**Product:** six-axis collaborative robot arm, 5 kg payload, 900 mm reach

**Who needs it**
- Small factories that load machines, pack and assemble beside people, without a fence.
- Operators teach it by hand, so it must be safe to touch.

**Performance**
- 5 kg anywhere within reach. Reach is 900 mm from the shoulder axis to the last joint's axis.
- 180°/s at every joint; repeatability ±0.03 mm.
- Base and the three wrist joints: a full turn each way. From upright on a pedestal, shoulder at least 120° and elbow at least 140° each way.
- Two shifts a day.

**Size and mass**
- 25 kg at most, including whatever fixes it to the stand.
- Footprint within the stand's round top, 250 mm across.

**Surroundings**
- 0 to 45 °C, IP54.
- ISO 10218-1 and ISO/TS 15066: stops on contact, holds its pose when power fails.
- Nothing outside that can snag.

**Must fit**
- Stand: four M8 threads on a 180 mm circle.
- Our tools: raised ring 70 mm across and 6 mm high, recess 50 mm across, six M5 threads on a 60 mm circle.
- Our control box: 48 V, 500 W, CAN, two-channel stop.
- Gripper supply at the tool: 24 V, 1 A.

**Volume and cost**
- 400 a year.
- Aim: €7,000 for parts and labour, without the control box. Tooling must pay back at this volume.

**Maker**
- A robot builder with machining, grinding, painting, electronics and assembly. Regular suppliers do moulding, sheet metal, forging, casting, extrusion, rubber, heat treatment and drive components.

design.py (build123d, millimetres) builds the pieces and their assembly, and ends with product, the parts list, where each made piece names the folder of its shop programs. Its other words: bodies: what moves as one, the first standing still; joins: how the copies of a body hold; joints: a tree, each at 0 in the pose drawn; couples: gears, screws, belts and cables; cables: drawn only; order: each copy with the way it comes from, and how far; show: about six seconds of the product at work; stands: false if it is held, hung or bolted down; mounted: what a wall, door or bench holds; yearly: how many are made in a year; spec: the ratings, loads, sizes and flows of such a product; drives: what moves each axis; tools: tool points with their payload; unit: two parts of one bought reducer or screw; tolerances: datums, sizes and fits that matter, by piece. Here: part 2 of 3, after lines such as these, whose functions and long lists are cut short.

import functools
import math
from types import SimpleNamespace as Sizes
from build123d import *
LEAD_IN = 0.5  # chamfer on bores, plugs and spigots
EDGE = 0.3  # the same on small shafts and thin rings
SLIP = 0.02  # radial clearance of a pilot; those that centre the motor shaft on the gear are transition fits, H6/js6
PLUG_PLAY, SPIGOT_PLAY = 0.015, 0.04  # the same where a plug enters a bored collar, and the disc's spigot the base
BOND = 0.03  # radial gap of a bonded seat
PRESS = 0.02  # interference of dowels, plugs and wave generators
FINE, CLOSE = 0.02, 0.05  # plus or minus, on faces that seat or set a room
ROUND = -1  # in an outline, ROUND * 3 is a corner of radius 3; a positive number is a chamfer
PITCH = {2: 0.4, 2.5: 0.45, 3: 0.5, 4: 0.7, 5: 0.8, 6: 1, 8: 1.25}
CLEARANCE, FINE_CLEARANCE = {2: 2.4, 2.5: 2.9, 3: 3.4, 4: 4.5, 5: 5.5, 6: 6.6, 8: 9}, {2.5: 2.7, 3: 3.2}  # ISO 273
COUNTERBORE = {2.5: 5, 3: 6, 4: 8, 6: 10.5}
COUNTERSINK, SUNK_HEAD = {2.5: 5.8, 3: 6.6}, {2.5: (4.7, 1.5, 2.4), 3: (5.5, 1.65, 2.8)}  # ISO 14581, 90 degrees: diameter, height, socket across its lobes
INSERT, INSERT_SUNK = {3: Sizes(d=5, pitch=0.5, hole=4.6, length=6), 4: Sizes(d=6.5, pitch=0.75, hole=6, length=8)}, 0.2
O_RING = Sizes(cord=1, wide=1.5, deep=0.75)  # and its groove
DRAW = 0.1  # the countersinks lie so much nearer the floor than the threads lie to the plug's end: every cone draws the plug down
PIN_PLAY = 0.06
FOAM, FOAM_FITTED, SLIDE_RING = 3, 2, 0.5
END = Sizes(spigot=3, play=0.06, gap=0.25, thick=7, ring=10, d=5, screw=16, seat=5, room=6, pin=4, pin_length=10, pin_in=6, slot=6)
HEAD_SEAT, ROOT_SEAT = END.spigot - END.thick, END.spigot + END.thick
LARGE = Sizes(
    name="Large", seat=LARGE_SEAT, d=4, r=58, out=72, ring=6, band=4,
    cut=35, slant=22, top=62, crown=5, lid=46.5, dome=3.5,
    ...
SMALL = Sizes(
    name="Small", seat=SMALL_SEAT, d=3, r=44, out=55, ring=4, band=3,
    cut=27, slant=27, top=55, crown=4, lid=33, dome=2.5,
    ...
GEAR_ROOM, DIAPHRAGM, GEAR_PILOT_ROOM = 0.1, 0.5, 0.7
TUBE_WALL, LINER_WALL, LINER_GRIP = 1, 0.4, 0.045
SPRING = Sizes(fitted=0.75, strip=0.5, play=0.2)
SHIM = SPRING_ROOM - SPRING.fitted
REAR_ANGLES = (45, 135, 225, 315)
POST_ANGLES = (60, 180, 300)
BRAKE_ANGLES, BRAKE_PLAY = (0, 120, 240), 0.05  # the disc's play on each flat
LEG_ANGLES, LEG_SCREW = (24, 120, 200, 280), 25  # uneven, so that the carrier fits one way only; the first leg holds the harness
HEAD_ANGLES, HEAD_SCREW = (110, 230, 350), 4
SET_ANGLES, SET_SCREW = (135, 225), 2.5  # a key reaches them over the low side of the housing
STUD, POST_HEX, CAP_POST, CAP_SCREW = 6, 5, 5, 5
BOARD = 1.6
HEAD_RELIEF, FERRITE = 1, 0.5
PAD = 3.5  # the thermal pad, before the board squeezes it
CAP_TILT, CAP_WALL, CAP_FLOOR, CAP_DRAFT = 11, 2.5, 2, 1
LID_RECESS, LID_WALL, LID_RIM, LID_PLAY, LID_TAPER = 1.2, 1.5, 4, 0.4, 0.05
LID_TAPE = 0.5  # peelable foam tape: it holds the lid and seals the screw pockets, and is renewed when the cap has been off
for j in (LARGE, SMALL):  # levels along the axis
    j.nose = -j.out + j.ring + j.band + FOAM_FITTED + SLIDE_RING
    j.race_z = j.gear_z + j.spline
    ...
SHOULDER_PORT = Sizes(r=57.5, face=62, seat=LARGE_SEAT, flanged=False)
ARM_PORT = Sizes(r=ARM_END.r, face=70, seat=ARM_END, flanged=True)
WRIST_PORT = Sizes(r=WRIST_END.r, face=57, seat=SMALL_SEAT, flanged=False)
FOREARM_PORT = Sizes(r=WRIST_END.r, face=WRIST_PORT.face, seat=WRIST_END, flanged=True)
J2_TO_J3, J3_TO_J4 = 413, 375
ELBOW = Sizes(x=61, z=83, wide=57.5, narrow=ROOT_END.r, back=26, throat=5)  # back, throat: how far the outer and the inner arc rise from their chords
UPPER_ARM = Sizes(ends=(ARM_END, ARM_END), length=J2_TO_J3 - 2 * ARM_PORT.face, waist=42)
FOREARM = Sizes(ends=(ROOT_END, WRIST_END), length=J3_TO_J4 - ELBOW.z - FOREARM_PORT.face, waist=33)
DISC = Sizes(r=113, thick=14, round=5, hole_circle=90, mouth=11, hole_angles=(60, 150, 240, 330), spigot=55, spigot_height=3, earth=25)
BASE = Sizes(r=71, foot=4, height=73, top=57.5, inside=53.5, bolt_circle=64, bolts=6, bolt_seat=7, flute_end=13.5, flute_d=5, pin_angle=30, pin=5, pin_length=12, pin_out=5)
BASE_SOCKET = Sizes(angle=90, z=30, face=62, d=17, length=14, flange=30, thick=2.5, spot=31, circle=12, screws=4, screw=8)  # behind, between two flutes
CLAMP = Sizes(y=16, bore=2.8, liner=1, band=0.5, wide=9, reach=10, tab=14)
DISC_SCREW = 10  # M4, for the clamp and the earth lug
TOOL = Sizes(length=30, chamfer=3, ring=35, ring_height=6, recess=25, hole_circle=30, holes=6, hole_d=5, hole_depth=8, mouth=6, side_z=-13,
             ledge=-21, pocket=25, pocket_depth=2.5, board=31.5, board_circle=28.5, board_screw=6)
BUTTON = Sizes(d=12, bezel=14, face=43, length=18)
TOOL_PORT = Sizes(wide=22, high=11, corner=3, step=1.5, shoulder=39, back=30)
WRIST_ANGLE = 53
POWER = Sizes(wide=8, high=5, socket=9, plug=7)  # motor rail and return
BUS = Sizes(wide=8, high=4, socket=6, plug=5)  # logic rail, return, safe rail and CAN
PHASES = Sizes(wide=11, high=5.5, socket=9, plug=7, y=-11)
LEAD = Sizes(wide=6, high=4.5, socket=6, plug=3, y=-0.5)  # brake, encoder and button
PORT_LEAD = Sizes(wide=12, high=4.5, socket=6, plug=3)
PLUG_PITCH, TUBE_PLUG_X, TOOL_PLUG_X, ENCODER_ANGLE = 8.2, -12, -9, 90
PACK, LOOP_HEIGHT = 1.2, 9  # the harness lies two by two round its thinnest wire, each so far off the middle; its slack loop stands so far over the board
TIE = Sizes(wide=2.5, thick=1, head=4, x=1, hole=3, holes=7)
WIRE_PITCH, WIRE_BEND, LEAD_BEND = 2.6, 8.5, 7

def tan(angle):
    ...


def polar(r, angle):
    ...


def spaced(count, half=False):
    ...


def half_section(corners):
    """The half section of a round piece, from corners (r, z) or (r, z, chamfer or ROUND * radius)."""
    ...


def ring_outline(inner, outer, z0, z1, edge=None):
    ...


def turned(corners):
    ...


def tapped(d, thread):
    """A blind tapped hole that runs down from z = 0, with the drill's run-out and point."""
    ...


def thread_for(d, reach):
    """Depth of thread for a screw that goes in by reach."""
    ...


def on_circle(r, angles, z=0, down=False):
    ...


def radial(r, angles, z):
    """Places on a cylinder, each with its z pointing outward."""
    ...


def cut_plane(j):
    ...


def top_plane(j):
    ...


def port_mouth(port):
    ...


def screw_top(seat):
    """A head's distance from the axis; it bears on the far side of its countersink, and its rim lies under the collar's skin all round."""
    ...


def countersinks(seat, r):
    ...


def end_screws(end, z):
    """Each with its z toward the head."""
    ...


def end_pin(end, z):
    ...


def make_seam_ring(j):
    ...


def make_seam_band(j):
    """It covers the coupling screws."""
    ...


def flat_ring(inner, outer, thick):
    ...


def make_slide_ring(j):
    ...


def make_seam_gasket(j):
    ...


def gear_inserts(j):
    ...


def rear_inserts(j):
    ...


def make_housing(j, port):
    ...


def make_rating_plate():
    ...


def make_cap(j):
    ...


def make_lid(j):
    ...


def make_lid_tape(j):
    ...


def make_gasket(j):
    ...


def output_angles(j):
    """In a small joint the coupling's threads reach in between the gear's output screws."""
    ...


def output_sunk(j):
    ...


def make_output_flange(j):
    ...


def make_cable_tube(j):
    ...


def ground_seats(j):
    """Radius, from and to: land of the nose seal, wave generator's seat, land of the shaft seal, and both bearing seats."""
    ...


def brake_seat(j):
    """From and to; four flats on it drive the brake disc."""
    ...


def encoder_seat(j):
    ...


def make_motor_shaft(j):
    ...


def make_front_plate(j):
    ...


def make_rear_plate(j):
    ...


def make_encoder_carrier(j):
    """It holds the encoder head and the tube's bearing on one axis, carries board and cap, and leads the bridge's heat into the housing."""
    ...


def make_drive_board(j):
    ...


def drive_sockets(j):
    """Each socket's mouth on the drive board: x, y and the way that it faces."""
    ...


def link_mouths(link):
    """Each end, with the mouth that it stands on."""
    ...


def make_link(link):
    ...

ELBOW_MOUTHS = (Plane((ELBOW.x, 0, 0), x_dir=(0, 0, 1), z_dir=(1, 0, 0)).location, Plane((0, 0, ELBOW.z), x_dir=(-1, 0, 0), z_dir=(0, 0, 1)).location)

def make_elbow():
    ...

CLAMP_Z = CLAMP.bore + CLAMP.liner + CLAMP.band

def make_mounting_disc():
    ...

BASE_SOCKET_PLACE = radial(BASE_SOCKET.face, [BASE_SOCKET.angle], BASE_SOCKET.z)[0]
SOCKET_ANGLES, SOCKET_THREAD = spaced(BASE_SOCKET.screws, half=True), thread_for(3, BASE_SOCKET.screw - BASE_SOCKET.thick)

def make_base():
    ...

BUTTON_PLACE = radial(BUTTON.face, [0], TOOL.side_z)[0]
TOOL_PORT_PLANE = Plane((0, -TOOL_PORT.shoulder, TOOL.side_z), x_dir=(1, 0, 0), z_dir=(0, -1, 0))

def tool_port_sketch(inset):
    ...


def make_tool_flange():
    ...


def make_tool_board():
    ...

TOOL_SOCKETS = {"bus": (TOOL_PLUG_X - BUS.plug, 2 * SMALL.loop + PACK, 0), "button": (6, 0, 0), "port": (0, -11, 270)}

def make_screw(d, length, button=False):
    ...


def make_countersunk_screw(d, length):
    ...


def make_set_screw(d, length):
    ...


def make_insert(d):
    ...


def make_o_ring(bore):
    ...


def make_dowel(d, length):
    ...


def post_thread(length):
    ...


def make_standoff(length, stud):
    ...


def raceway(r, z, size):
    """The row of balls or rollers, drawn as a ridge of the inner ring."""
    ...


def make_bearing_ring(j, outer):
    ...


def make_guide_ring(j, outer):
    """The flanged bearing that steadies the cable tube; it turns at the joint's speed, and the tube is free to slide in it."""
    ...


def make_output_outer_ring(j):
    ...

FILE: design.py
def output_thread(j):
    return thread_for(j.d, -j.out + output_sunk(j) + j.out_screw - j.race_z)


def make_output_inner_ring(j):
    outside, top = j.spline_r + 0.95, j.brim_z - 0.5
    with BuildPart() as part:
        revolve(half_section([(j.flex + 1.5, j.race_z), (outside, j.race_z), *raceway(outside, j.race_z + j.race * 0.7, 3), (outside, top), (j.flex + 1.5, top)]), Axis.Z)
        with Locations(on_circle(j.out_circle, output_angles(j), j.race_z, down=True)):
            add(tapped(j.d, output_thread(j)), mode=Mode.SUBTRACT)
    return part.part


def make_circular_spline(j):
    with BuildPart() as part:
        revolve(half_section([(j.flex + 0.05, j.gear_z), (j.spline_r - SLIP, j.gear_z, LEAD_IN), (j.spline_r - SLIP, j.race_z), (j.flex + 0.05, j.race_z)]), Axis.Z)
        with Locations(on_circle(j.out_circle, output_angles(j), j.race_z)):
            Hole(CLEARANCE[j.d] / 2)
    return part.part


def make_flexspline(j):  # round, and without its teeth
    """The bore of its brim is the gear's H6 pilot."""
    bore, rim = j.flex - 0.8, j.gear - SLIP
    with BuildPart() as part:
        revolve(half_section([(bore, j.gear_z + 0.5), (j.flex, j.gear_z + 0.5), (j.flex, j.brim_z), (rim, j.brim_z), (rim, j.front_z, LEAD_IN),
                              (j.gear_pilot, j.front_z, EDGE), (j.gear_pilot, j.brim_z + DIAPHRAGM), (bore, j.brim_z + DIAPHRAGM)]), Axis.Z)
        with Locations(on_circle(j.gear_circle, spaced(j.gear_count, half=True), j.front_z)):
            Hole(CLEARANCE[j.d] / 2)
    return part.part


def make_wave_generator(j):
    """Pressed on, with the shaft's far end on the anvil: the least interference holds four times the peak torque."""
    rim, hub, top = j.flex - 0.85, j.cam_seat + 3, j.cam_z + j.cam
    return turned([(j.cam_seat, j.cam_z), (rim, j.cam_z, EDGE), (rim, j.race_z, EDGE), (hub, j.race_z), (hub, top), (j.cam_seat, top)])


def make_stator(j):
    iron, inner, outer = j.stator - BOND, j.air_gap + 1.5, j.stator - 2
    low, high = j.stack_z - j.winding, j.stack_top + j.winding
    return turned([(j.air_gap, j.stack_z), (inner, j.stack_z), (inner, low, ROUND * 2), (outer, low, ROUND * 2), (outer, j.stack_z), (iron, j.stack_z),
                   (iron, j.stack_top), (outer, j.stack_top), (outer, high, ROUND * 2), (inner, high, ROUND * 2), (inner, j.stack_top), (j.air_gap, j.stack_top)])


def make_rotor(j):
    return turned(ring_outline(j.rotor_seat, j.air_gap - 0.5, j.stack_z, j.stack_top, EDGE))


def make_shaft_seal(shaft, outside, wide):
    """Its lip and open side, at z = 0, face the gear's grease."""
    return turned([(outside, wide), (outside, 0, EDGE), (outside - 0.8, 0), (outside - 0.8, wide - 0.8), (shaft + 1.1, wide - 0.8), (shaft + 0.7, 0.4), (shaft, 0.4), (shaft, 1), (shaft + 0.6, wide)])


def spring_radii(j):
    outer = j.bearing[1] - SPRING.play
    return outer - j.spring.wide, outer


def make_wave_spring(j):  # a plain ring of its fitted height
    return flat_ring(*spring_radii(j), SPRING.fitted)


def make_shim_ring(j):
    return flat_ring(*spring_radii(j), SHIM)


def make_cable_liner(j):
    """It grips in the tube, and its flare covers the edge that the wires bend over."""
    bore, outside, top = j.tube - TUBE_WALL - LINER_WALL, j.tube - TUBE_WALL + LINER_GRIP, j.tube_top + LINER_WALL
    return turned([(bore, -j.out), (outside, -j.out), (outside, j.tube_top), (j.tube - 0.1, j.tube_top), (j.tube - 0.1, top), (bore, top)])


def make_brake_body(j):
    """Friction plate, armature, springs and coil."""
    bore, room = j.cam_seat + 4, j.disc + 0.5
    with BuildPart() as part:
        revolve(half_section([(bore, 0), (j.brake, 0), (j.brake, j.brake_height, LEAD_IN), (bore, j.brake_height), (bore, 5), (room, 5), (room, 2), (bore, 2)]), Axis.Z)
        with Locations(on_circle(j.brake_circle, BRAKE_ANGLES, j.brake_height)):
            CounterBoreHole(CLEARANCE[j.brake_d] / 2, COUNTERBORE[j.brake_d] / 2, j.brake_height - j.brake_grip)
    return part.part


def make_brake_disc(j):
    """Its square bore floats on the shaft's four flats."""
    hub, across = j.cam_seat + 3, 2 * (j.flat + BRAKE_PLAY)
    with BuildPart() as part:
        revolve(half_section([(0, 0.5), (hub, 0.5), (hub, 2.05), (j.disc, 2.05), (j.disc, 4.95), (hub, 4.95), (hub, 7), (0, 7)]), Axis.Z)
        with BuildSketch():
            Circle(j.seal[0] + BRAKE_PLAY)
            Rectangle(across, across, mode=Mode.INTERSECT)
        extrude(amount=8, mode=Mode.SUBTRACT)
    return part.part


def set_screws(j):
    """The tops of the two set screws in each encoder ring's hub: the motor's ring, and the output's."""
    return [radial(r + SET_SCREW, SET_ANGLES, z) for r, z in zip((encoder_seat(j), j.tube - SLIP), j.set_z)]


def encoder_ring(outline, screws):
    with BuildPart() as part:
        revolve(half_section(outline), Axis.Z)
        with Locations(screws):
            Hole(2 / 2, depth=SET_SCREW + 1)
    return part.part


def make_motor_encoder(j):
    bore, low, high, rim = j.nose_seal[0], j.shaft_top - 0.6, j.shaft_top + 0.2, j.inner_encoder + 1
    return encoder_ring([(bore, j.encoder_z), (bore + SET_SCREW, j.encoder_z), (bore + SET_SCREW, low), (j.encoder, low), (j.encoder, j.encoder_top), (rim, j.encoder_top), (rim, high), (bore, high)],
                        set_screws(j)[0])


def make_output_encoder(j):
    low, hub, top = j.shaft_top + 0.8, j.tube + SET_SCREW, j.set_z[1] + 1.3
    return encoder_ring([(j.tube, low), (j.inner_encoder, low), (j.inner_encoder, j.encoder_top), (hub, j.encoder_top), (hub, top), (j.tube, top)], set_screws(j)[1])


def head_bore(j):
    return j.tube + SET_SCREW + 1


def ferrite_radii(j):
    return head_bore(j), j.relief - 0.5


def make_encoder_ferrite(j):
    return flat_ring(*ferrite_radii(j), FERRITE)


def make_encoder_head(j):
    """Its coils read both rings all round; the carrier's legs centre it."""
    with BuildPart() as part:
        revolve(half_section(ring_outline(head_bore(j), j.cup - 0.05, j.head_z, j.floor_z)), Axis.Z)
        with Locations(on_circle(j.head_circle, HEAD_ANGLES, j.floor_z)):
            Hole(CLEARANCE[2] / 2)
    return part.part


def make_thermal_pad(j):
    x0, y0, x1, y1 = j.pad
    with BuildPart() as part:
        with Locations((x0, y0, j.floor_top)):
            Box(x1 - x0, y1 - y0, PAD, align=Align.MIN)
    return part.part


def make_tie(corners, head):
    """Drawn tight round these corners, with its lock at head."""
    with BuildPart() as part:
        with BuildSketch():
            inside = Polygon(*corners, align=None)
            offset(amount=TIE.thick)
            add(inside, mode=Mode.SUBTRACT)
        extrude(amount=TIE.wide / 2, both=True)
        with Locations(head):
            Box(TIE.head, TIE.head - TIE.thick, TIE.head, align=(Align.CENTER, Align.MIN, Align.CENTER))
    return part.part


def make_board_tie():
    """Through two holes of a board, and over the harness."""
    half, top = (TIE.holes - TIE.thick) / 2, BOARD + 4 * PACK
    return make_tie([(-half, 0), (half, 0), (half, BOARD), (2 * PACK, top), (-2 * PACK, top), (-half, BOARD)], (0, top + TIE.thick / 2))


def make_leg_tie(j):
    """Round the carrier's first leg and the harness."""
    half, far = j.leg / 2, j.carrier + 4 * PACK
    inner = math.sqrt(j.cup ** 2 - half ** 2)
    return make_tie([(inner, -half), (j.carrier, -half), (far, -2 * PACK), (far, 2 * PACK), (j.carrier, half), (inner, half)], (j.leg_circle, half + TIE.thick / 2))


def plug_nose(kind, over=0):
    """The keyed section that a plug and its socket share."""
    with BuildSketch(Plane.YZ) as sketch:
        with Locations((0, kind.high / 2)):
            Rectangle(kind.wide - 1.6 + over, kind.high - 1.6 + over)
        chamfer(sketch.vertices().group_by(Axis.X)[-1].sort_by(Axis.Y)[-1], 1)
    return sketch.sketch


def make_socket(kind):
    with BuildPart() as part:
        Box(kind.socket, kind.wide, kind.high, align=(Align.MAX, Align.CENTER, Align.MIN))
        extrude(plug_nose(kind), amount=-kind.socket / 2, mode=Mode.SUBTRACT)
    return part.part


def make_plug(kind):
    with BuildPart() as part:
        with Locations((0, 0, 0.3)):
            Box(kind.plug, kind.wide - 0.4, kind.high - 0.6, align=(Align.MIN, Align.CENTER, Align.MIN))
        extrude(plug_nose(kind, 2 * PRESS), amount=-kind.socket / 2)
    return part.part


def make_base_socket():
    """It goes in from outside without turning, with its leads, their plugs and the earth lug already on."""
    s, body = BASE_SOCKET, BASE_SOCKET.d / 2 - 0.2
    with BuildPart() as part:
        revolve(half_section([(0, -s.length), (body, -s.length, LEAD_IN), (body, 0), (s.flange / 2, 0), (s.flange / 2, s.thick, EDGE), (body, s.thick), (body, 16, LEAD_IN), (body - 1.5, 16),
                              (body - 1.5, 7), (0, 7)]), Axis.Z)
        with Locations(on_circle(s.circle, SOCKET_ANGLES, s.thick)):
            Hole(CLEARANCE[3] / 2)
        with Locations(Pos(0, 0, 7), *on_circle(4.2, spaced(6), 7)):
            Cylinder(0.8, 6, align=(Align.CENTER, Align.CENTER, Align.MIN))
    return part.part


def make_earth_lug():
    with BuildPart() as part:
        with BuildSketch():
            Circle(4)
            Rectangle(3.5, 12, align=(Align.CENTER, Align.MIN))
            Circle(2.15, mode=Mode.SUBTRACT)
        extrude(amount=1)
        with Locations((0, 6, 0)):
            Box(3.5, 6, 3, align=(Align.CENTER, Align.MIN, Align.MIN))
    return part.part


def make_harness_clamp():
    """A steel band with a rubber liner, drawn shut on the harness; both its tabs lie under the screw."""
    with BuildPart() as part:
        with BuildSketch(Plane.XZ):
            with Locations((0, CLAMP_Z)):
                Circle(CLAMP_Z)
            Rectangle(CLAMP.tab, 2 * CLAMP.band, align=(Align.MAX, Align.MIN))
            with Locations((0, CLAMP_Z)):
                Circle(CLAMP.bore, mode=Mode.SUBTRACT)
        extrude(amount=CLAMP.wide / 2, both=True)
        with Locations((-CLAMP.reach, 0, 2 * CLAMP.band)):
            Hole(CLEARANCE[4] / 2)
    return part.part


def make_button():
    b = BUTTON
    return turned([(0, -b.length), (b.d / 2 - 1, -b.length), (b.d / 2 - 1, -12), (b.d / 2, -12), (b.d / 2, 0), (b.bezel / 2, 0), (b.bezel / 2, 1), (b.d / 2 - 0.5, 1.8),
                   (4.5, 1.8), (4.5, 1), (3.7, 1), (3.7, 2, EDGE), (0, 2)])


def make_tool_port():
    p = TOOL_PORT
    with BuildPart() as part:
        extrude(tool_port_sketch(0.05), amount=10)
        extrude(tool_port_sketch(p.step + 0.05), amount=p.back - p.shoulder)
        Cylinder(SMALL.r - 0.2, 4 * TOOL.length, mode=Mode.INTERSECT)
        with BuildSketch(TOOL_PORT_PLANE.offset(1)):
            with GridLocations(4, 4, 4, 2):
                Rectangle(2.2, 2.2)
        extrude(amount=10, mode=Mode.SUBTRACT)
    return part.part


# ================================================================== where everything stands
BODIES = ["base", "shoulder", "upper arm", "forearm", "wrist 1", "wrist 2", "tool"]
AXES = ["j1", "j2", "j3", "j4", "j5", "j6"]
SIZE = [LARGE] * 3 + [SMALL] * 3
PORT = [SHOULDER_PORT, ARM_PORT, ARM_PORT, FOREARM_PORT, WRIST_PORT, WRIST_PORT]
HOUSING = ["Shoulder housing-1", "Arm housing-1", "Arm housing-2", "Forearm housing-1", "Wrist housing-1", "Wrist housing-2"]
HOUSING_BODY = [BODIES[k] for k in (1, 2, 2, 3, 4, 5)]
OUTPUT_BODY = [BODIES[k] for k in (0, 1, 3, 4, 5, 6)]

J2_Z = DISC.thick + BASE.height + LARGE.out
ARM_X = SHOULDER_PORT.face + LARGE.out
J3_Z = J2_Z + J2_TO_J3
FOREARM_X = ARM_X - LARGE.out - ELBOW.x
J4_Z = J3_Z + J3_TO_J4
WRIST = SMALL.out + WRIST_PORT.face
TOOL_WAY = Vector(*polar(1, WRIST_ANGLE - 90))


def frame(origin, z, x):
    return Plane(origin, x_dir=x, z_dir=z).location


JOINT = [frame((0, 0, J2_Z), (0, 0, 1), (1, 0, 0)), frame((ARM_X, 0, J2_Z), (1, 0, 0), (0, 0, 1)), frame((ARM_X, 0, J3_Z), (1, 0, 0), (0, 0, -1)),
         frame((FOREARM_X, 0, J4_Z), (-1, 0, 0), (0, 0, -1)), frame((FOREARM_X + WRIST, 0, J4_Z), (0, 0, -1), (-1, 0, 0)),
         frame((FOREARM_X + WRIST, 0, J4_Z + WRIST), -TOOL_WAY, (0, 0, -1))]
BASE_AT = Pos(0, 0, DISC.thick)
INLET_AT = BASE_AT * Rot(0, 0, BASE_SOCKET.angle - 90)  # +y points to the base socket
ELBOW_AT = Pos(FOREARM_X, 0, J3_Z)
TOOL_AT = JOINT[5] * Pos(0, 0, -SMALL.out) * Rot(0, 0, 90)
PORT_AT = [place * port_mouth(port) for place, port in zip(JOINT, PORT)]
# The collar that each joint's output flange sits in, and the two flanges of each link
MOUTH = [BASE_AT * Pos(0, 0, BASE.height), PORT_AT[0], ELBOW_AT * ELBOW_MOUTHS[0], PORT_AT[4], PORT_AT[5], TOOL_AT]
UPPER_ARM_MOUTHS, FOREARM_MOUTHS = PORT_AT[1:3], [ELBOW_AT * ELBOW_MOUTHS[1], PORT_AT[3]]
OUTPUT = [mouth * Pos(0, 0, j.out) for mouth, j in zip(MOUTH, SIZE)]
TOOL_BOARD_AT = TOOL_AT * Pos(0, 0, TOOL.ledge)


def coupling_screws(mouth, seat):
    return [mouth * place for place in radial(screw_top(seat), spaced(seat.count, half=True), seat.screw_at)]


def coupling_pin(mouth, seat):
    return mouth * radial(seat.plug - seat.pin_in, [0], seat.screw_at)[0]


def socket_place(board, mouth):
    x, y, angle = mouth
    return board * Pos(x, y, BOARD) * Rot(0, 0, angle)


def board_tie_place(board, loop):
    return board * Plane((TIE.x, 2 * loop, 0), x_dir=(0, 1, 0), z_dir=(1, 0, 0)).location


def leg_tie_place(j):
    return Rot(0, 0, LEG_ANGLES[0]) * Pos(0, 0, j.brake_top + 0.5 + TIE.head / 2)


def module_places(k):
    """Where each piece of joint k lies, by the body that carries it."""
    j, at, out = SIZE[k], JOINT[k], OUTPUT[k]
    level = lambda z: [at * Pos(0, 0, z)]
    circle = lambda r, angles, z, down=False, on=at: [on * place for place in on_circle(r, angles, z, down)]
    mouths = {"Power": ("tube power", "port power"), "Bus": ("tube bus", "port bus"), "Motor": ("motor",), "Lead": ("brake", "encoder")}
    plugs = {f"{kind} {half}": [socket_place(level(j.board_z)[0], drive_sockets(j)[key]) for key in keys] for kind, keys in mouths.items() for half in ("socket", "plug")}
    bearings, squeeze = level(j.bearing_z[0]) + level(j.bearing_z[1]), O_RING.deep - O_RING.cord / 2
    motor_set, output_set = ([at * place for place in places] for places in set_screws(j))
    fixed = {
        "# threaded insert": [at * place * Pos(0, 0, -INSERT_SUNK) for place in gear_inserts(j) + rear_inserts(j)],
        "# stator": [at], "# rear plate": [at], "# front plate": [at], "# flexspline": [at], "# crossed roller bearing outer ring": [at], "# front O-ring": level(j.front_z + squeeze),
        "# motor bearing outer ring": bearings, "# shaft seal": level(j.seal_z), "# wave spring": level(j.spring_z), "# shim ring": level(j.spring_z + SPRING.fitted), "# brake": level(j.brake_z),
        "# gear screw, thread lock": circle(j.gear_circle, spaced(j.gear_count, half=True), j.race_z, True), "# rear plate screw, thread lock": circle(j.rear_circle, REAR_ANGLES, j.rear_top),
        "# brake screw, thread lock": circle(j.brake_circle, BRAKE_ANGLES, j.brake_z + j.brake_grip),
        "# encoder carrier": [at], "Carrier screw, thread lock": circle(j.leg_circle, LEG_ANGLES, j.floor_top - j.leg_sunk), "# tube bearing outer ring": level(j.guide_z),
        "# encoder head": [at], "# encoder ferrite": level(j.floor_z),
        "Encoder head screw, thread lock": circle(j.head_circle, HEAD_ANGLES, j.head_z, True), "# thermal pad": [at],
        "# drive board": level(j.board_z), "Cap standoff, thread lock": circle(j.post_circle, POST_ANGLES, j.board_top), "Cap screw": circle(j.post_circle, POST_ANGLES, j.boss_z + CAP_FLOOR),
        **plugs, "Board cable tie": [board_tie_place(level(j.board_z)[0], j.loop)], "# leg cable tie": [at * leg_tie_place(j)],
        "# cap gasket": [at * cut_plane(j).location * Pos(FOAM_FITTED / 2 * tan(j.slant), 0, 0)], "# cap": [at],
        "# lid tape": [at * top_plane(j).offset(-LID_RECESS).location], "# cap lid": [at * top_plane(j).offset(LID_TAPE).location]}
    rotor = {
        "# motor shaft": [at], "# rotor": [at], "# wave generator": [at], "# motor bearing inner ring": bearings, "# brake disc": level(j.brake_z),
        "# motor encoder ring": [at], "Encoder set screw, thread lock": motor_set}
    output = {
        "# output flange": [out], "# cable tube": [out], "# circular spline": [out], "# crossed roller bearing inner ring": [out], "# cable liner": [out],
        "# output O-ring": level(j.gear_z - squeeze), "# nose seal": [at * Pos(0, 0, j.gear_z) * Rot(180, 0, 0)],
        "# output encoder ring": [at], "Encoder set screw, thread lock": output_set, "# tube bearing inner ring": level(j.guide_z),
        "# output screw, thread lock": circle(j.out_circle, output_angles(j), output_sunk(j) - j.out, True, out),
        "# coupling screw, thread lock": coupling_screws(MOUTH[k], j.seat), "# coupling dowel": [coupling_pin(MOUTH[k], j.seat)],
        "# seam ring": [MOUTH[k]], "# seam band": [MOUTH[k] * Pos(0, 0, j.ring)],
        "# seam gasket": [MOUTH[k] * Pos(0, 0, j.ring + j.band + FOAM_FITTED - FOAM)], "# slide ring": [MOUTH[k] * Pos(0, 0, j.ring + j.band + FOAM_FITTED)]}
    return [(piece.replace("#", j.name), body, places) for body, pieces in ((HOUSING_BODY[k], fixed), (f"{AXES[k]} rotor", rotor), (OUTPUT_BODY[k], output)) for piece, places in pieces.items()]


def link_places(mouth, end, body):
    screws = end_screws(end, HEAD_SEAT if end.tapped else ROOT_SEAT)
    return [("Link screw, thread lock", body, [mouth * place for place in screws]), ("Link dowel", body, [mouth * end_pin(end, END.spigot + END.pin_in)])]


def tool_places():
    socket = lambda key: [socket_place(TOOL_BOARD_AT, TOOL_SOCKETS[key])]
    return [(piece, "tool", places) for piece, places in {
        "Bus socket": socket("bus"), "Bus plug": socket("bus"), "Lead socket": socket("button"), "Lead plug": socket("button"), "Port socket": socket("port"), "Port plug": socket("port"),
        "Board cable tie": [board_tie_place(TOOL_BOARD_AT, SMALL.loop)],
        "Tool board screw, thread lock": [TOOL_BOARD_AT * place for place in on_circle(TOOL.board_circle, POST_ANGLES, BOARD)]}.items()]


# Every repeated copy, numbered in the order of the units: the six joints, the four link ends and the tool
UNITS = {**{k: module_places(k) for k in range(6)},
         **{f"upper arm {n}": link_places(UPPER_ARM_MOUTHS[n], end, "upper arm") for n, end in enumerate(UPPER_ARM.ends)},
         **{f"forearm {n}": link_places(FOREARM_MOUTHS[n], end, "forearm") for n, end in enumerate(FOREARM.ends)}, "tool": tool_places()}
COPIES = []
for unit, rows in UNITS.items():
    for piece, body, places in rows:
        for place in places:
            COPIES.append(Sizes(name=f"{piece}-{sum(copy.piece == piece for copy in COPIES) + 1}", piece=piece, unit=unit, body=body, place=place))


def placed(piece, shape):
    return [copy.place * shape for copy in COPIES if copy.piece == piece]


def copies(unit, *pieces):
    """The copies of these pieces in one unit; a name in lower case stands for the unit's size of that piece."""
    return [copy for piece in pieces for copy in COPIES if copy.unit == unit and copy.piece.split(",")[0] in (piece, f"Large {piece}", f"Small {piece}")]


def names(unit, *pieces):
    return [copy.name for copy in copies(unit, *pieces)]


if __name__ == "__main__":
    arm_housing, wrist_housing, base_bolt = make_housing(LARGE, ARM_PORT), make_housing(SMALL, WRIST_PORT), make_screw(6, 20)
    assembly = Compound(children=[
        make_mounting_disc(),  # Mounting disc-1
        BASE_AT * make_base(),  # Base-1
        *[BASE_AT * place * base_bolt for place in on_circle(BASE.bolt_circle, spaced(BASE.bolts), BASE.bolt_seat)],  # Base bolt, thread lock
        BASE_AT * Pos(*polar(BASE.bolt_circle, BASE.pin_angle), BASE.pin_out - BASE.pin_length) * make_dowel(BASE.pin, BASE.pin_length),  # Base dowel-1
        BASE_AT * BASE_SOCKET_PLACE * make_base_socket(),  # Base socket-1
        *[BASE_AT * BASE_SOCKET_PLACE * place * make_screw(3, BASE_SOCKET.screw) for place in on_circle(BASE_SOCKET.circle, SOCKET_ANGLES, BASE_SOCKET.thick)],  # Socket screw, thread lock
        INLET_AT * Pos(0, -DISC.earth, DISC.spigot_height) * make_earth_lug(),  # Earth lug-1
        INLET_AT * Pos(0, -DISC.earth, DISC.spigot_height + 1) * make_screw(4, DISC_SCREW, button=True),  # Earth screw, thread lock-1
        INLET_AT * Pos(0, CLAMP.y, DISC.spigot_height) * make_harness_clamp(),  # Harness clamp-1
        INLET_AT * Pos(-CLAMP.reach, CLAMP.y, DISC.spigot_height + 2 * CLAMP.band) * make_screw(4, DISC_SCREW, button=True),  # Harness clamp screw, thread lock-1
        JOINT[0] * make_housing(LARGE, SHOULDER_PORT),  # Shoulder housing-1
        JOINT[0] * make_rating_plate(),  # Rating plate-1
        *[JOINT[k] * arm_housing for k in (1, 2)],  # Arm housing
        JOINT[3] * make_housing(SMALL, FOREARM_PORT),  # Forearm housing-1
        *[JOINT[k] * wrist_housing for k in (4, 5)],  # Wrist housing
        UPPER_ARM_MOUTHS[0] * make_link(UPPER_ARM),  # Upper arm-1
        ELBOW_AT * make_elbow(),  # Elbow-1
        FOREARM_MOUTHS[0] * make_link(FOREARM),  # Forearm-1
        TOOL_AT * make_tool_flange(),  # Tool flange-1
        TOOL_BOARD_AT * make_tool_board(),  # Tool board-1
        TOOL_AT * BUTTON_PLACE * make_button(),  # Guiding button-1
        TOOL_AT * make_tool_port(),  # Tool port-1
        *placed("Link screw, thread lock", make_screw(END.d, END.screw)),  # Link screw, thread lock

        *placed("Link dowel", make_dowel(END.pin, END.pin_length)),  # Link dowel
        *placed("Large output flange", make_output_flange(LARGE)),  # Large output flange
        *placed("Large cable tube", make_cable_tube(LARGE)),  # Large cable tube
        *placed("Large motor shaft", make_motor_shaft(LARGE)),  # Large motor shaft
        *placed("Large front plate", make_front_plate(LARGE)),  # Large front plate
        *placed("Large rear plate", make_rear_plate(LARGE)),  # Large rear plate
        *placed("Large encoder carrier", make_encoder_carrier(LARGE)),  # Large encoder carrier
        *placed("Large drive board", make_drive_board(LARGE)),  # Large drive board
        *placed("Large seam ring", make_seam_ring(LARGE)),  # Large seam ring
        *placed("Large seam band", make_seam_band(LARGE)),  # Large seam band
        *placed("Large slide ring", make_slide_ring(LARGE)),  # Large slide ring
        *placed("Large seam gasket", make_seam_gasket(LARGE)),  # Large seam gasket
        *placed("Large lid tape", make_lid_tape(LARGE)),  # Large lid tape
        *placed("Large cap gasket", make_gasket(LARGE)),  # Large cap gasket
        *placed("Large cap", make_cap(LARGE)),  # Large cap
        *placed("Large cap lid", make_lid(LARGE)),  # Large cap lid
        *placed("Large crossed roller bearing outer ring", make_output_outer_ring(LARGE)),  # Large crossed roller bearing outer ring
        *placed("Large crossed roller bearing inner ring", make_output_inner_ring(LARGE)),  # Large crossed roller bearing inner ring
        *placed("Large circular spline", make_circular_spline(LARGE)),  # Large circular spline
        *placed("Large flexspline", make_flexspline(LARGE)),  # Large flexspline
        *placed("Large wave generator", make_wave_generator(LARGE)),  # Large wave generator
        *placed("Large stator", make_stator(LARGE)),  # Large stator
        *placed("Large rotor", make_rotor(LARGE)),  # Large rotor
        *placed("Large motor bearing outer ring", make_bearing_ring(LARGE, outer=True)),  # Large motor bearing outer ring
        *placed("Large motor bearing inner ring", make_bearing_ring(LARGE, outer=False)),  # Large motor bearing inner ring
        *placed("Large shaft seal", make_shaft_seal(*LARGE.seal)),  # Large shaft seal
        *placed("Large nose seal", make_shaft_seal(*LARGE.nose_seal)),  # Large nose seal
        *placed("Large front O-ring", make_o_ring(LARGE.front_ring)),  # Large front O-ring
        *placed("Large output O-ring", make_o_ring(LARGE.out_ring)),  # Large output O-ring
        *placed("Large wave spring", make_wave_spring(LARGE)),  # Large wave spring
        *placed("Large shim ring", make_shim_ring(LARGE)),  # Large shim ring
        *placed("Large tube bearing outer ring", make_guide_ring(LARGE, outer=True)),  # Large tube bearing outer ring
        *placed("Large tube bearing inner ring", make_guide_ring(LARGE, outer=False)),  # Large tube bearing inner ring
        *placed("Large cable liner", make_cable_liner(LARGE)),  # Large cable liner
        *placed("Large brake", make_brake_body(LARGE)),  # Large brake
        *placed("Large brake disc", make_brake_disc(LARGE)),  # Large brake disc
        *placed("Large motor encoder ring", make_motor_encoder(LARGE)),  # Large motor encoder ring
        *placed("Large output encoder ring", make_output_encoder(LARGE)),  # Large output encoder ring
        *placed("Large encoder head", make_encoder_head(LARGE)),  # Large encoder head
        *placed("Large encoder ferrite", make_encoder_ferrite(LARGE)),  # Large encoder ferrite
        *placed("Large thermal pad", make_thermal_pad(LARGE)),  # Large thermal pad
        *placed("Large leg cable tie", make_leg_tie(LARGE)),  # Large leg cable tie
        *placed("Large threaded insert", make_insert(LARGE.d)),  # Large threaded insert
        *placed("Large gear screw, thread lock", make_screw(LARGE.d, LARGE.gear_screw)),  # Large gear screw, thread lock
        *placed("Large output screw, thread lock", make_screw(LARGE.d, LARGE.out_screw)),  # Large output screw, thread lock
        *placed("Large rear plate screw, thread lock", make_screw(LARGE.d, LARGE.rear_screw)),  # Large rear plate screw, thread lock
        *placed("Large brake screw, thread lock", make_screw(LARGE.brake_d, LARGE.brake_screw)),  # Large brake screw, thread lock
        *placed("Large coupling screw, thread lock", make_countersunk_screw(LARGE.seat.d, LARGE.seat.screw)),  # Large coupling screw, thread lock
        *placed("Large coupling dowel", make_dowel(LARGE.seat.pin, LARGE.seat.pin_length)),  # Large coupling dowel
        *placed("Small output flange", make_output_flange(SMALL)),  # Small output flange
        *placed("Small cable tube", make_cable_tube(SMALL)),  # Small cable tube
        *placed("Small motor shaft", make_motor_shaft(SMALL)),  # Small motor shaft
        *placed("Small front plate", make_front_plate(SMALL)),  # Small front plate
        *placed("Small rear plate", make_rear_plate(SMALL)),  # Small rear plate
        *placed("Small encoder carrier", make_encoder_carrier(SMALL)),  # Small encoder carrier
        *placed("Small drive board", make_drive_board(SMALL)),  # Small drive board
        *placed("Small seam ring", make_seam_ring(SMALL)),  # Small seam ring
        *placed("Small seam band", make_seam_band(SMALL)),  # Small seam band
        *placed("Small slide ring", make_slide_ring(SMALL)),  # Small slide ring
        *placed("Small seam gasket", make_seam_gasket(SMALL)),  # Small seam gasket
        *placed("Small lid tape", make_lid_tape(SMALL)),  # Small lid tape
        *placed("Small cap gasket", make_gasket(SMALL)),  # Small cap gasket
        *placed("Small cap", make_cap(SMALL)),  # Small cap
        *placed("Small cap lid", make_lid(SMALL)),  # Small cap lid
        *placed("Small crossed roller bearing outer ring", make_output_outer_ring(SMALL)),  # Small crossed roller bearing outer ring
        *placed("Small crossed roller bearing inner ring", make_output_inner_ring(SMALL)),  # Small crossed roller bearing inner ring
        *placed("Small circular spline", make_circular_spline(SMALL)),  # Small circular spline
        *placed("Small flexspline", make_flexspline(SMALL)),  # Small flexspline
        *placed("Small wave generator", make_wave_generator(SMALL)),  # Small wave generator
        *placed("Small stator", make_stator(SMALL)),  # Small stator
        *placed("Small rotor", make_rotor(SMALL)),  # Small rotor
        *placed("Small motor bearing outer ring", make_bearing_ring(SMALL, outer=True)),  # Small motor bearing outer ring
        *placed("Small motor bearing inner ring", make_bearing_ring(SMALL, outer=False)),  # Small motor bearing inner ring
        *placed("Small shaft seal", make_shaft_seal(*SMALL.seal)),  # Small shaft seal
        *placed("Small nose seal", make_shaft_seal(*SMALL.nose_seal)),  # Small nose seal
        *placed("Small front O-ring", make_o_ring(SMALL.front_ring)),  # Small front O-ring
        *placed("Small output O-ring", make_o_ring(SMALL.out_ring)),  # Small output O-ring
        *placed("Small wave spring", make_wave_spring(SMALL)),  # Small wave spring
        *placed("Small shim ring", make_shim_ring(SMALL)),  # Small shim ring
        *placed("Small tube bearing outer ring", make_guide_ring(SMALL, outer=True)),  # Small tube bearing outer ring
        *placed("Small tube bearing inner ring", make_guide_ring(SMALL, outer=False)),  # Small tube bearing inner ring
        *placed("Small cable liner", make_cable_liner(SMALL)),  # Small cable liner
        *placed("Small brake", make_brake_body(SMALL)),  # Small brake
        *placed("Small brake disc", make_brake_disc(SMALL)),  # Small brake disc
        *placed("Small motor encoder ring", make_motor_encoder(SMALL)),  # Small motor encoder ring
        *placed("Small output encoder ring", make_output_encoder(SMALL)),  # Small output encoder ring
        *placed("Small encoder head", make_encoder_head(SMALL)),  # Small encoder head
        *placed("Small encoder ferrite", make_encoder_ferrite(SMALL)),  # Small encoder ferrite
        *placed("Small thermal pad", make_thermal_pad(SMALL)),  # Small thermal pad
        *placed("Small leg cable tie", make_leg_tie(SMALL)),  # Small leg cable tie
        *placed("Small threaded insert", make_insert(SMALL.d)),  # Small threaded insert
        *placed("Small gear screw, thread lock", make_screw(SMALL.d, SMALL.gear_screw)),  # Small gear screw, thread lock
        *placed("Small output screw, thread lock", make_screw(SMALL.d, SMALL.out_screw)),  # Small output screw, thread lock
        *placed("Small rear plate screw, thread lock", make_screw(SMALL.d, SMALL.rear_screw)),  # Small rear plate screw, thread lock
        *placed("Small brake screw, thread lock", make_screw(SMALL.brake_d, SMALL.brake_screw)),  # Small brake screw, thread lock
        *placed("Small coupling screw, thread lock", make_countersunk_screw(SMALL.seat.d, SMALL.seat.screw)),  # Small coupling screw, thread lock
        *placed("Small coupling dowel", make_dowel(SMALL.seat.pin, SMALL.seat.pin_length)),  # Small coupling dowel
        *placed("Carrier screw, thread lock", make_screw(3, LEG_SCREW)),  # Carrier screw, thread lock
        *placed("Encoder head screw, thread lock", make_screw(2, HEAD_SCREW)),  # Encoder head screw, thread lock
        *placed("Encoder set screw, thread lock", make_set_screw(2, SET_SCREW)),  # Encoder set screw, thread lock
        *placed("Cap standoff, thread lock", make_standoff(CAP_POST, STUD)),  # Cap standoff, thread lock
        *placed("Cap screw", make_screw(3, CAP_SCREW, button=True)),  # Cap screw
        *placed("Tool board screw, thread lock", make_screw(3, TOOL.board_screw, button=True)),  # Tool board screw, thread lock
        *placed("Board cable tie", make_board_tie()),  # Board cable tie
        *placed("Power socket", make_socket(POWER)),  # Power socket
        *placed("Power plug", make_plug(POWER)),  # Power plug
        *placed("Bus socket", make_socket(BUS)),  # Bus socket
        *placed("Bus plug", make_plug(BUS)),  # Bus plug
        *placed("Motor socket", make_socket(PHASES)),  # Motor socket
        *placed("Motor plug", make_plug(PHASES)),  # Motor plug
        *placed("Lead socket", make_socket(LEAD)),  # Lead socket
        *placed("Lead plug", make_plug(LEAD)),  # Lead plug
        *placed("Port socket", make_socket(PORT_LEAD)),  # Port socket
        *placed("Port plug", make_plug(PORT_LEAD)),  # Port plug
    ])


# ================================================================== cables, all
def way(body, at, point, heading, across=(0, 1, 0), fan=0, plugs=PLUG_PITCH):
    """A point of a cable's way: where it is, where it heads, and how wires lie side by side there. fan: from 0 in the harness's pack to 1 at its two plugs."""
    turn = Location((0, 0, 0), at.orientation)
    heading, across = (turn * Pos(*heading)).position.normalized(), (turn * Pos(*across)).position
    return Sizes(body=body, point=(at * Pos(*point)).position, heading=heading, across=(across - heading * across.dot(heading)).normalized(), fan=fan, plugs=plugs, sense=1)


def changed(w, **what):
    return Sizes(**vars(w) | what)


def backward(ways):
    return [changed(w, heading=-w.heading, sense=-w.sense) for w in ways[::-1]]


def joined(*stretches):
    """The pack turns from one stretch to the next along the straight between them."""
    ways = list(stretches[0])
    for stretch in stretches[1:]:
        a, b = ways[-1], stretch[0]
        twist = math.degrees(math.atan2(a.across.cross(b.across).dot(a.heading), a.across.dot(b.across)))
        ways += [changed(end, point=a.point + (b.point - a.point) * t, across=a.across.rotate(Axis((0, 0, 0), a.heading), twist * t)) for end, t in ((a, 1 / 3), (b, 2 / 3))] + stretch
    return ways


def loop_way(body, at, board, r, rise=1, end=TUBE_PLUG_X, plugs=PLUG_PITCH):
    """From the joint's axis round a free loop over the board, which takes its share of the twist, and under the tie to the plugs."""
    high, b = board + LOOP_HEIGHT, WIRE_BEND
    points = [((0, 0, high - rise * b), (0, 0, rise), (-1, 0, 0)), ((0, -b, high), (0, -1, 0), (-1, 0, 0)), ((r, -b - r, high), (1, 0, 0), (0, -1, 0)), ((2 * r, -b, high), (0, 1, 0), (1, 0, 0)),
              ((2 * r, r, high), (0, 1, -0.1), (1, 0, 0)), ((r, 2 * r, board + 2 * PACK + 2), (-1, 0, -0.45), (0, 1, 0)), ((TIE.x, 2 * r, board + 2 * PACK), (-1, 0, 0), (0, 1, 0))]
    return [*(way(body, at, *point) for point in points), way(body, at, (end, 2 * r, board + LEAD.high / 2), (-1, 0, 0), fan=1, plugs=plugs)]


def tube_way(k):
    return loop_way(HOUSING_BODY[k], JOINT[k], SIZE[k].board_top, SIZE[k].loop)


def port_way(k):
    """From the port's face through the window, under the tie on the carrier's leg, and round the board's flat."""
    j, body, at = SIZE[k], HOUSING_BODY[k], JOINT[k]
    level, tie = j.board_top + LEAD.high / 2, leg_tie_place(j) * Pos(j.carrier + 2 * PACK, 0, 0)
    window = ((j.rear_r - 1.5, 3, j.rear_z + 1), (-0.5, 0.9, 1)) if j is LARGE else ((j.rear_r + 3.5, 7.5, j.rear_z + 2), (-0.65, 0.4, 1))
    bend = ((tie.position.X + j.plug_x + WIRE_BEND) / 2 - 0.3, (tie.position.Y + j.harness_y) / 2, level - 5)
    return [way(body, at, (PORT[k].face, 0, 0), (-1, 0, 0)), way(body, at, *window), way(body, at * tie, (0, 0, 0), (0.05, -0.1, 1)), way(body, at, bend, (-0.3, -0.12, 1), fan=0.6),
            way(body, at, (j.plug_x, j.harness_y, level), (-1, 0, 0), fan=1)]


def cable(d, colour, through):
    rounded = lambda vector: [round(value, 3) for value in vector]
    return {"d": d, "finish": f"{colour} plastic", "through": [[body, rounded(point), rounded(heading.normalized())] for body, point, heading in through]}


def wires(ways, kinds, pitch=WIRE_PITCH):
    """One cable of each kind (diameter, colour), side by side along the way."""
    return [cable(d, colour, [(w.body, w.point + w.across * pitch * (n - (len(kinds) - 1) / 2), w.heading) for w in ways]) for n, (d, colour) in enumerate(kinds)]


def packed(ways, d, colour, side, deck):
    """One wire of the harness: side is -1 in the power pair and 1 in the bus pair."""
    def point(w):
        up, flat = polar(deck * PACK, 90 * w.fan)
        spread = side * (PACK + w.fan * (w.plugs / 2 - PACK)) + flat
        lean = w.sense * (spread - side * PACK) / LEAD_BEND if 0 < w.fan < 1 else 0
        return w.body, w.point + w.across * spread + w.heading.cross(w.across) * up, w.heading + w.across * lean
    return cable(d, colour, [point(w) for w in ways])


def middle_wire(ways, d, colour):
    """The thin wire in the middle of the pack; it leaves for the bus plug's first pole."""
    return cable(d, colour, [(w.body, w.point + w.across * w.fan * PACK, w.heading) for w in ways])


def harness():
    """Seven lengths of fine-stranded, thin-walled ETFE wire, from the base socket to the tool board; the motor rail's pair (1.5 mm2) and the safe rail end at J6."""
    low, bend = DISC.spigot_height + CLAMP_Z, CLAMP.y - CLAMP.wide / 2
    level = [(BASE_SOCKET.face - BASE_SOCKET.length, BASE_SOCKET.z + 2), (CLAMP.y + CLAMP.wide / 2, low), (bend, low)]
    base = [*(way("base", INLET_AT, (0, y, z), (0, -1, 0), (1, 0, 0)) for y, z in level), way("base", INLET_AT, (0, 0, low + bend), (0, 0, 1), (1, 0, 0))]
    elbow = [way("forearm", ELBOW_AT, (ELBOW.x, 0, 0), (-1, 0, 0)), way("forearm", ELBOW_AT, (0, 0, ELBOW.z), (0, 0, 1))]
    tool = loop_way("tool", TOOL_AT, TOOL.ledge + BOARD, SMALL.loop, rise=-1, end=TOOL_PLUG_X, plugs=2 * PACK)
    runs = [joined(base, tube_way(0)), joined(backward(port_way(0)), tube_way(1)), joined(backward(port_way(1)), port_way(2)), joined(backward(tube_way(2)), elbow, port_way(3)),
            joined(backward(tube_way(3)), port_way(4)), joined(backward(tube_way(4)), port_way(5))]
    power, safe, logic_pair, can = [(2, "red", -1, -1), (2, "black", -1, 1)], (1.8, "violet", 1, -1), (1.8, "orange", 1, -1), (1.8, "white", 1, 1)
    return [*(packed(run, *wire) for run in runs for wire in (*power, safe, can)), *(middle_wire(run, 1.2, "orange") for run in runs),
            *(packed(joined(backward(tube_way(5)), tool), *wire) for wire in (logic_pair, can))]


def joint_leads(k):
    """Three motor phases, the brake's pair and the pair of the winding's thermistor, all up past the carrier's rim; and the encoder head's four cores."""
    j, body, at = SIZE[k], HOUSING_BODY[k], JOINT[k]
    x, b = j.carrier + 1.5, LEAD_BEND
    from_winding = lambda y: [way(body, at, (j.brake + 2.5, y, z), (0, 0, 1)) for z in (j.stack_top + j.winding - 0.5, j.brake_z - 1)]
    to_plug = lambda y, level: [way(body, at, (x, y, j.brake_top + 3), (0, 0, 1)), way(body, at, (x, y, level - b), (0, 0, 1)), way(body, at, (x - b, y, level), (-1, 0, 0)),
                                way(body, at, (j.plug_x, y, level), (-1, 0, 0))]
    level, low = j.board_top + LEAD.high / 2, j.head_z + BOARD / 2
    motor = from_winding(j.leads_y) + to_plug(PHASES.y, j.board_top + PHASES.high / 2)
    brake = [way(body, at, (j.brake, LEAD.y - 1, j.brake_z + 7), (1, 0, 0)), *to_plug(LEAD.y - 1, level)]
    thermistor = from_winding(LEAD.y + 1.5) + to_plug(LEAD.y + 1.5, level)
    end, turn = math.hypot(*drive_sockets(j)["encoder"][:2]) + LEAD.plug, (level - low) / 2
    encoder = [way(body, at * Rot(0, 0, ENCODER_ANGLE), *point) for point in (((j.cup, 0, low), (1, 0, 0)), ((end, 0, low), (1, 0, 0)), ((end + turn, 0, low + turn), (0, 0, 1)), ((end, 0, level), (-1, 0, 0)))]
    return [*wires(motor, [(j.phase_d, colour) for colour in ("yellow", "green", "blue")], j.phase_d + 0.2), *wires(brake, [(1.5, "grey")]), *wires(thermistor, [(1.2, "brown")]),
            *wires(encoder, [(1.5, "black")])]


def other_leads():
    """Guiding button, tool port and the base's earth wire, whose bow lets the socket come out."""
    level = TOOL.ledge + BOARD + LEAD.high / 2
    button = [way("tool", TOOL_AT, (BUTTON.face - BUTTON.length, 0, TOOL.side_z), (-1, 0, 0)), way("tool", TOOL_AT, (TOOL_SOCKETS["button"][0] + LEAD.plug, 0, level), (-1, 0, 0))]
    port = [way("tool", TOOL_AT, (0, -TOOL_PORT.back, TOOL.side_z), (0, 1, 0), (1, 0, 0)), way("tool", TOOL_AT, (0, TOOL_SOCKETS["port"][1] - PORT_LEAD.plug, level), (0, 1, 0), (1, 0, 0))]
    earth = [way("base", INLET_AT, point, (0, -1, 0), (1, 0, 0)) for point in ((0, BASE_SOCKET.face - BASE_SOCKET.length, BASE_SOCKET.z - 4), (DISC.earth, 18, BASE_SOCKET.z / 2),
                                                                              (0, 12 - DISC.earth, DISC.spigot_height + 1.5))]
    return wires(button, [(2.4, "grey")]) + wires(port, [(1.6, "red"), (1.6, "black"), (2.4, "grey")]) + wires(earth, [(2.4, "green")])


# ================================================================== pieces, joins and order
# They yield at 165 MPa. Peak torque puts 21 on the forearm's waist, and the gears' threads are steel.
# The coupling screws are tightened crosswise, M3 to 0.6 N m (0.9 kN) and M2.5 to 0.35 N m (0.65 kN), which puts 115 MPa on the flank that each cone bears on.
# They clamp a large coupling with 15 kN and a small one with 7: these open at 350 and 120 N m, against peaks of 200 and 55. Were there no friction, the peak would add 21 MPa to the cones.
# The six M5 of a link's end are tightened to 4.5 N m (5 kN), on anaerobic flange sealant. The forearm's root, the weakest end, opens at 340 N m, against a peak of 200.
YELLOW, BRIGHT, CASTING, BAR = "#f5a10a paint", "aluminium", "aluminium A356", "aluminium 6061-T6"
RATIO = 101  # 200 teeth in 202, with the circular spline as the output
# Rated torque is the gear's own, 87 (small: 31) N m at 2000 rpm; the motor gives 137 (32) through it, and the peak is held under the gear's 204 (70).
# Stretched out with 5 kg, J2 holds 119 N m: over that rating, and under the 140 that the gear may carry on average, so the controller limits speed and duty there.
# J3 then holds 51 and J4 10; the brakes hold 200 and 35.
LARGE.bought = Sizes(gear="strain wave reducer size 25, 100:1, hat type with crossed roller bearing (SHG-25-100)", gear_grams=(480, 330, 170, 170, 160),
                     motor="frameless servo motor 85 x 18, 48 V 530 W, 1.7 N m, with winding thermistor", motor_grams=(460, 190), bearing="deep groove ball bearing 6806-2RS C3 30 x 42 x 7", bearing_grams=12,
                     brake="spring-applied holding brake 70 x 16, 48 V 6 W, 2 N m", brake_grams=(340, 35), guide="flanged ball bearing F6704-ZZ 20 x 27 x 4", guide_grams=3, rated=87, peak=200,
                     spring_rate=123, shim_grams=0.8)
SMALL.bought = Sizes(gear="strain wave reducer size 17, 100:1, hat type with crossed roller bearing (SHG-17-100)", gear_grams=(220, 130, 70, 70, 70),
                     motor="frameless servo motor 63 x 12, 48 V 140 W, 0.45 N m, with winding thermistor", motor_grams=(180, 65), bearing="deep groove ball bearing 6704-2RS C3 20 x 27 x 4", bearing_grams=3,
                     brake="spring-applied holding brake 48 x 14, 48 V 4 W, 0.35 N m", brake_grams=(125, 15), guide="flanged ball bearing F6701-ZZ 12 x 18 x 4", guide_grams=1.7, rated=31, peak=55,
                     spring_rate=73, shim_grams=0.3)
GEAR_PARTS = ("crossed roller bearing outer ring", "crossed roller bearing inner ring", "circular spline", "flexspline", "wave generator")


def made(name, material, finish):
    return {name: {"folder": name.lower().replace(" ", "_"), "material": material, "finish": finish}}


def bought(name, what, material, finish, grams, **more):
    return {name: {"bought": what, "material": material, "finish": finish, "grams": grams, **more}}


def thread(male, d, start, end, pitch=None):
    return {"male": male, "d": d, "pitch": pitch or PITCH[d], "from": [round(value, 4) for value in start], "to": [round(value, 4) for value in end]}


def standoff(name, length, stud):
    return bought(name, f"hex standoff M3 x {length}, male-female, 5 across flats", "brass", "nickel", round(0.17 * length, 1),
                  threads=[thread(True, 3, (0, 0, 0), (0, 0, -stud)), thread(False, 3, (0, 0, length), (0, 0, length - post_thread(length)))])


def module_pieces(j):
    n, b, seat, insert = j.name, j.bought, j.seat, INSERT[j.d]
    hub_threads = [[thread(False, 2, place.position, (place * Pos(0, 0, -SET_SCREW)).position) for place in places] for places in set_screws(j)]
    sizes = lambda inner, outer, wide: f"{2 * inner:g} x {2 * outer:g} x {wide:g}"
    pieces = {
        **made(f"{n} output flange", BAR, BRIGHT), **made(f"{n} front plate", BAR, BRIGHT), **made(f"{n} rear plate", BAR, BRIGHT), **made(f"{n} seam ring", BAR, "polished aluminium"),
        **made(f"{n} motor shaft", "alloy steel 42CrMo4", "steel"), **made(f"{n} cable tube", "stainless steel 304", "stainless steel"), **made(f"{n} encoder carrier", BAR, BRIGHT),
        **made(f"{n} seam band", "rubber EPDM", "black rubber"), **made(f"{n} slide ring", "acetal (POM)", "black plastic"), **made(f"{n} cap gasket", "foam", "black rubber"),
        **made(f"{n} seam gasket", "foam", "black rubber"), **made(f"{n} lid tape", "foam", "black rubber"),  # EPDM sponge and double-sided PE foam tape both stand as foam
        **made(f"{n} cap", "ABS", "#101012 plastic"), **made(f"{n} cap lid", "ABS", "#101012 plastic"), **made(f"{n} drive board", "FR4", "green plastic"),
        **bought(f"{n} stator", b.motor, "steel", "copper", b.motor_grams[0]), **bought(f"{n} rotor", b.motor, "steel", "steel", b.motor_grams[1]),
        **bought(f"{n} motor bearing outer ring", b.bearing, "steel", "steel", b.bearing_grams), **bought(f"{n} motor bearing inner ring", b.bearing, "steel", "steel", b.bearing_grams),
        **bought(f"{n} brake", b.brake, "steel", "blackened steel", b.brake_grams[0]), **bought(f"{n} brake disc", b.brake, "steel", "steel", b.brake_grams[1]),
        **bought(f"{n} shaft seal", f"radial shaft seal {sizes(*j.seal)}, NBR", "rubber NBR", "black rubber", 2),
        **bought(f"{n} nose seal", f"radial shaft seal {sizes(*j.nose_seal)}, NBR", "rubber NBR", "black rubber", 2),
        f"{n} front O-ring": {"bought": f"ORING {j.front_ring}x{O_RING.cord}"}, f"{n} output O-ring": {"bought": f"ORING {j.out_ring}x{O_RING.cord}"},
        **bought(f"{n} wave spring", f"wave washer for a {2 * j.bearing[1]:g} mm bearing, {sizes(*spring_radii(j), SPRING.strip)}, {j.spring.waves} waves, {b.spring_rate} N/mm, {j.spring.free:g} mm free",
                 "spring steel", "blackened steel", 1),
        **bought(f"{n} shim ring", f"bearing shim ring {sizes(*spring_radii(j), SHIM)}, picked from a set of 0.1 to 0.65 by steps of 0.05", "spring steel", "steel", b.shim_grams),
        **bought(f"{n} tube bearing outer ring", b.guide, "steel", "steel", b.guide_grams), **bought(f"{n} tube bearing inner ring", b.guide, "steel", "steel", b.guide_grams),
        **bought(f"{n} cable liner", f"PTFE sleeving {2 * (j.tube - TUBE_WALL):g} x {LINER_WALL}, flared at one end", "PTFE", "white plastic", round(j.tube / 2)),
        # The encoder has no magnet, and each ring its own coils. The brake holds the joint while the power is off, so that the stored count of turns stays true
        **bought(f"{n} encoder head", f"head of a dual inductive absolute encoder {2 * j.cup:g} mm, 3.3 V 0.1 A, BiSS, 19 bit a ring, turn count in non-volatile memory", "FR4", "green plastic", round(j.cup / 3)),
        **bought(f"{n} encoder ferrite", f"self-adhesive ferrite sheet, ring {sizes(*ferrite_radii(j), FERRITE)}, permeability 120 at 4 MHz", "ferrite", "dark grey plastic", round(j.relief ** 2 / 180, 1)),
        **bought(f"{n} motor encoder ring", f"inductive encoder target {2 * j.encoder:g} mm on a hub with two M2 threads", "aluminium", "dark grey plastic", round(j.encoder / 2.5), threads=hub_threads[0]),
        **bought(f"{n} output encoder ring", f"inductive encoder target {2 * j.inner_encoder:g} mm on a hub with two M2 threads", "aluminium", "dark grey plastic", round(j.inner_encoder / 5), threads=hub_threads[1]),
        **bought(f"{n} thermal pad", f"self-adhesive thermal gap pad {j.pad[2] - j.pad[0]} x {j.pad[3] - j.pad[1]} x {PAD}, 3 W/mK", "silicone", "grey rubber", round(j.leg / 4)),
        **bought(f"{n} leg cable tie", f"cable tie {TIE.wide} x 100", "PA6", "white plastic", 0.3, flexible=True),
        **bought(f"{n} threaded insert", f"self-tapping threaded insert M{j.d} x {insert.length}, {insert.d} outside", "steel", "zinc steel", round(0.02 * insert.d * insert.length, 1),
                 threads=[thread(True, insert.d, (0, 0, 0), (0, 0, -insert.length), -insert.pitch), thread(False, j.d, (0, 0, 0), (0, 0, -insert.length))]),
        f"{n} gear screw, thread lock": {"bought": f"ISO4762 M{j.d}x{j.gear_screw}"}, f"{n} output screw, thread lock": {"bought": f"ISO4762 M{j.d}x{j.out_screw}"},
        f"{n} rear plate screw, thread lock": {"bought": f"ISO4762 M{j.d}x{j.rear_screw}"}, f"{n} brake screw, thread lock": {"bought": f"ISO4762 M{j.brake_d}x{j.brake_screw}"},
        **bought(f"{n} coupling screw, thread lock", f"hexalobular countersunk screw ISO 14581 M{seat.d} x {seat.screw}, 8.8", "steel", "zinc steel", round(0.006 * seat.d ** 2 * seat.screw, 1),
                 threads=[thread(True, seat.d, (0, 0, -SUNK_HEAD[seat.d][1]), (0, 0, -seat.screw))]),
        f"{n} coupling dowel": {"bought": f"ISO2338 {seat.pin}x{seat.pin_length}"}}
    for part, grams in zip(GEAR_PARTS, b.gear_grams):
        pieces |= bought(f"{n} {part}", b.gear, "steel", "steel", grams)
    holes = [polar(j.out_circle, angle) for angle in output_angles(j)]
    pieces[f"{n} crossed roller bearing inner ring"]["threads"] = [thread(False, j.d, (*hole, j.race_z), (*hole, j.race_z + output_thread(j))) for hole in holes]
    return pieces


def connector(name, what, colour, grams):
    return bought(f"{name} socket", f"keyed board socket, {what}", "PA6", f"{colour} plastic", grams) | bought(f"{name} plug", f"keyed, latching cable plug with crimp contacts, {what}", "PA6", f"{colour} plastic", grams)


def plug_joins(unit, board):
    sockets, plugs = (names(unit, *(f"{kind} {half}" for kind in ("Power", "Bus", "Motor", "Lead", "Port"))) for half in ("socket", "plug"))
    return [[socket, board, "solder"] for socket in sockets] + [[plug, socket, "press"] for plug, socket in zip(plugs, sockets)]


COLLAR_ON = ["Base-1", HOUSING[0], "Elbow-1", HOUSING[4], HOUSING[5], "Tool flange-1"]


def module_joins(k):
    one = lambda piece: names(k, piece)[0]
    pairs = [("rotor", "motor shaft", "glue"), ("wave generator", "motor shaft", "press"), ("shaft seal", "front plate", "press"), ("nose seal", "output flange", "press"),
             ("encoder ferrite", "encoder head", "glue"), ("cable tube", "output flange", "glue"), ("cable liner", "cable tube", "press"),
             ("tube bearing outer ring", "encoder carrier", "glue"), ("thermal pad", "encoder carrier", "glue"), ("leg cable tie", "encoder carrier", "tie"), ("Board cable tie", "drive board", "tie"),
             ("coupling dowel", "output flange", "press"), ("lid tape", "cap", "glue"), ("cap lid", "lid tape", "glue")]
    return [[one(a), one(b), how] for a, b, how in pairs] + [[ring, one("motor shaft"), "press"] for ring in names(k, "motor bearing inner ring")] + [
        [one("stator"), HOUSING[k], "glue"], [one("seam ring"), COLLAR_ON[k], "glue"], *plug_joins(k, one("drive board"))]


def point_of(place):
    return [round(value, 3) for value in place.position]


def fit(size, r, z, at=Location()):
    """A round face's tolerance, on its size as drawn."""
    return {"at": point_of(at * Pos(-r, 0, z)), "size": size}


def face_fit(within, r, z, at=Location()):
    """A plane face's tolerance, plus or minus."""
    return {"at": point_of(at * Pos(-r, 0, z)), "place": within}


def true_running(size, r, z, within=0.025):
    """A seat that lies on the axis of its piece's datum."""
    return fit(size, r, z) | {"position": within}


def jig_drilled(places):
    return [{"at": point_of(place), "position": DRAW / 2} for place in places]


def collar_fits(mouth, seat):
    """Bore, outside, floor, end, both flanks of the dowel slot, and the countersinks."""
    middle = (seat.plug + seat.collar) / 2
    flanks = [{"at": point_of(mouth * Pos(middle, side * (seat.pin + PIN_PLAY) / 2, seat.screw_at)), "place": FINE} for side in (-1, 1)]
    return [fit("H7", seat.plug, 1, mouth), fit("h8", seat.collar, 1, mouth), face_fit(FINE, seat.plug - 1, 0, mouth), face_fit(CLOSE, middle, seat.length, mouth), *flanks,
            *jig_drilled(mouth * place for place in countersinks(seat, seat.plug + 0.5))]


def plug_fits(seat, z, end):
    return [fit("h6", seat.plug - PLUG_PLAY, z), face_fit(FINE, seat.plug - 1, end), *jig_drilled(radial(seat.plug - 2, spaced(seat.count, half=True), z))]


def flange_fits(mouth, end):
    """Spigot, its face, the rim, and both flanks of the dowel's slot."""
    flanks = [{"at": point_of(mouth * Rot(0, 0, end.pin_angle) * Pos(end.pin_circle, side * (END.pin + PIN_PLAY) / 2, 0)), "place": FINE} for side in (-1, 1)]
    return [fit("h8", end.spigot - END.play, 1, mouth), face_fit(CLOSE, end.spigot - 1.5, END.spigot, mouth), face_fit(CLOSE, end.r - 1.5, 0, mouth), *flanks]


def link_fits(link):
    """Recess, its floor and the rim of each end."""
    return [feature for mouth, end in link_mouths(link)
            for feature in (fit("H8", end.spigot, END.spigot - 1, mouth), face_fit(CLOSE, end.spigot - 1.5, END.spigot, mouth), face_fit(CLOSE, end.r - 1.5, END.gap, mouth))]


def port_fits(port):
    return (flange_fits if port.flanged else collar_fits)(port_mouth(port), port.seat)


def shaft_fits(j):
    nose, cam, seal, *bearings = [(r, (z0 + z1) / 2) for r, z0, z1 in ground_seats(j)]
    shoulder, flats = j.bearing[0] + 0.5, sum(brake_seat(j)) / 2
    return [fit("h8", *nose), true_running([0, PRESS / 2], *cam, 0.01), fit("h8", *seal), *(true_running("js5", *bearing, 0.01) for bearing in bearings),
            true_running("h7", j.rotor_seat - BOND, j.stack_z + j.stack / 2), true_running("h7", encoder_seat(j), j.brake_top),
            *(face_fit(FINE, j.flat, flats, Rot(0, 0, angle)) for angle in spaced(4)), face_fit(CLOSE, shoulder, j.bearing_top), face_fit(CLOSE, shoulder, j.bearing_z[1]),
            face_fit(CLOSE, j.flat + 0.7, brake_seat(j)[1], Rot(0, 0, 45)), face_fit(CLOSE, j.shaft_bore + 0.2, j.shaft_top), face_fit(CLOSE, j.shaft_bore + 0.2, j.shaft_z)]
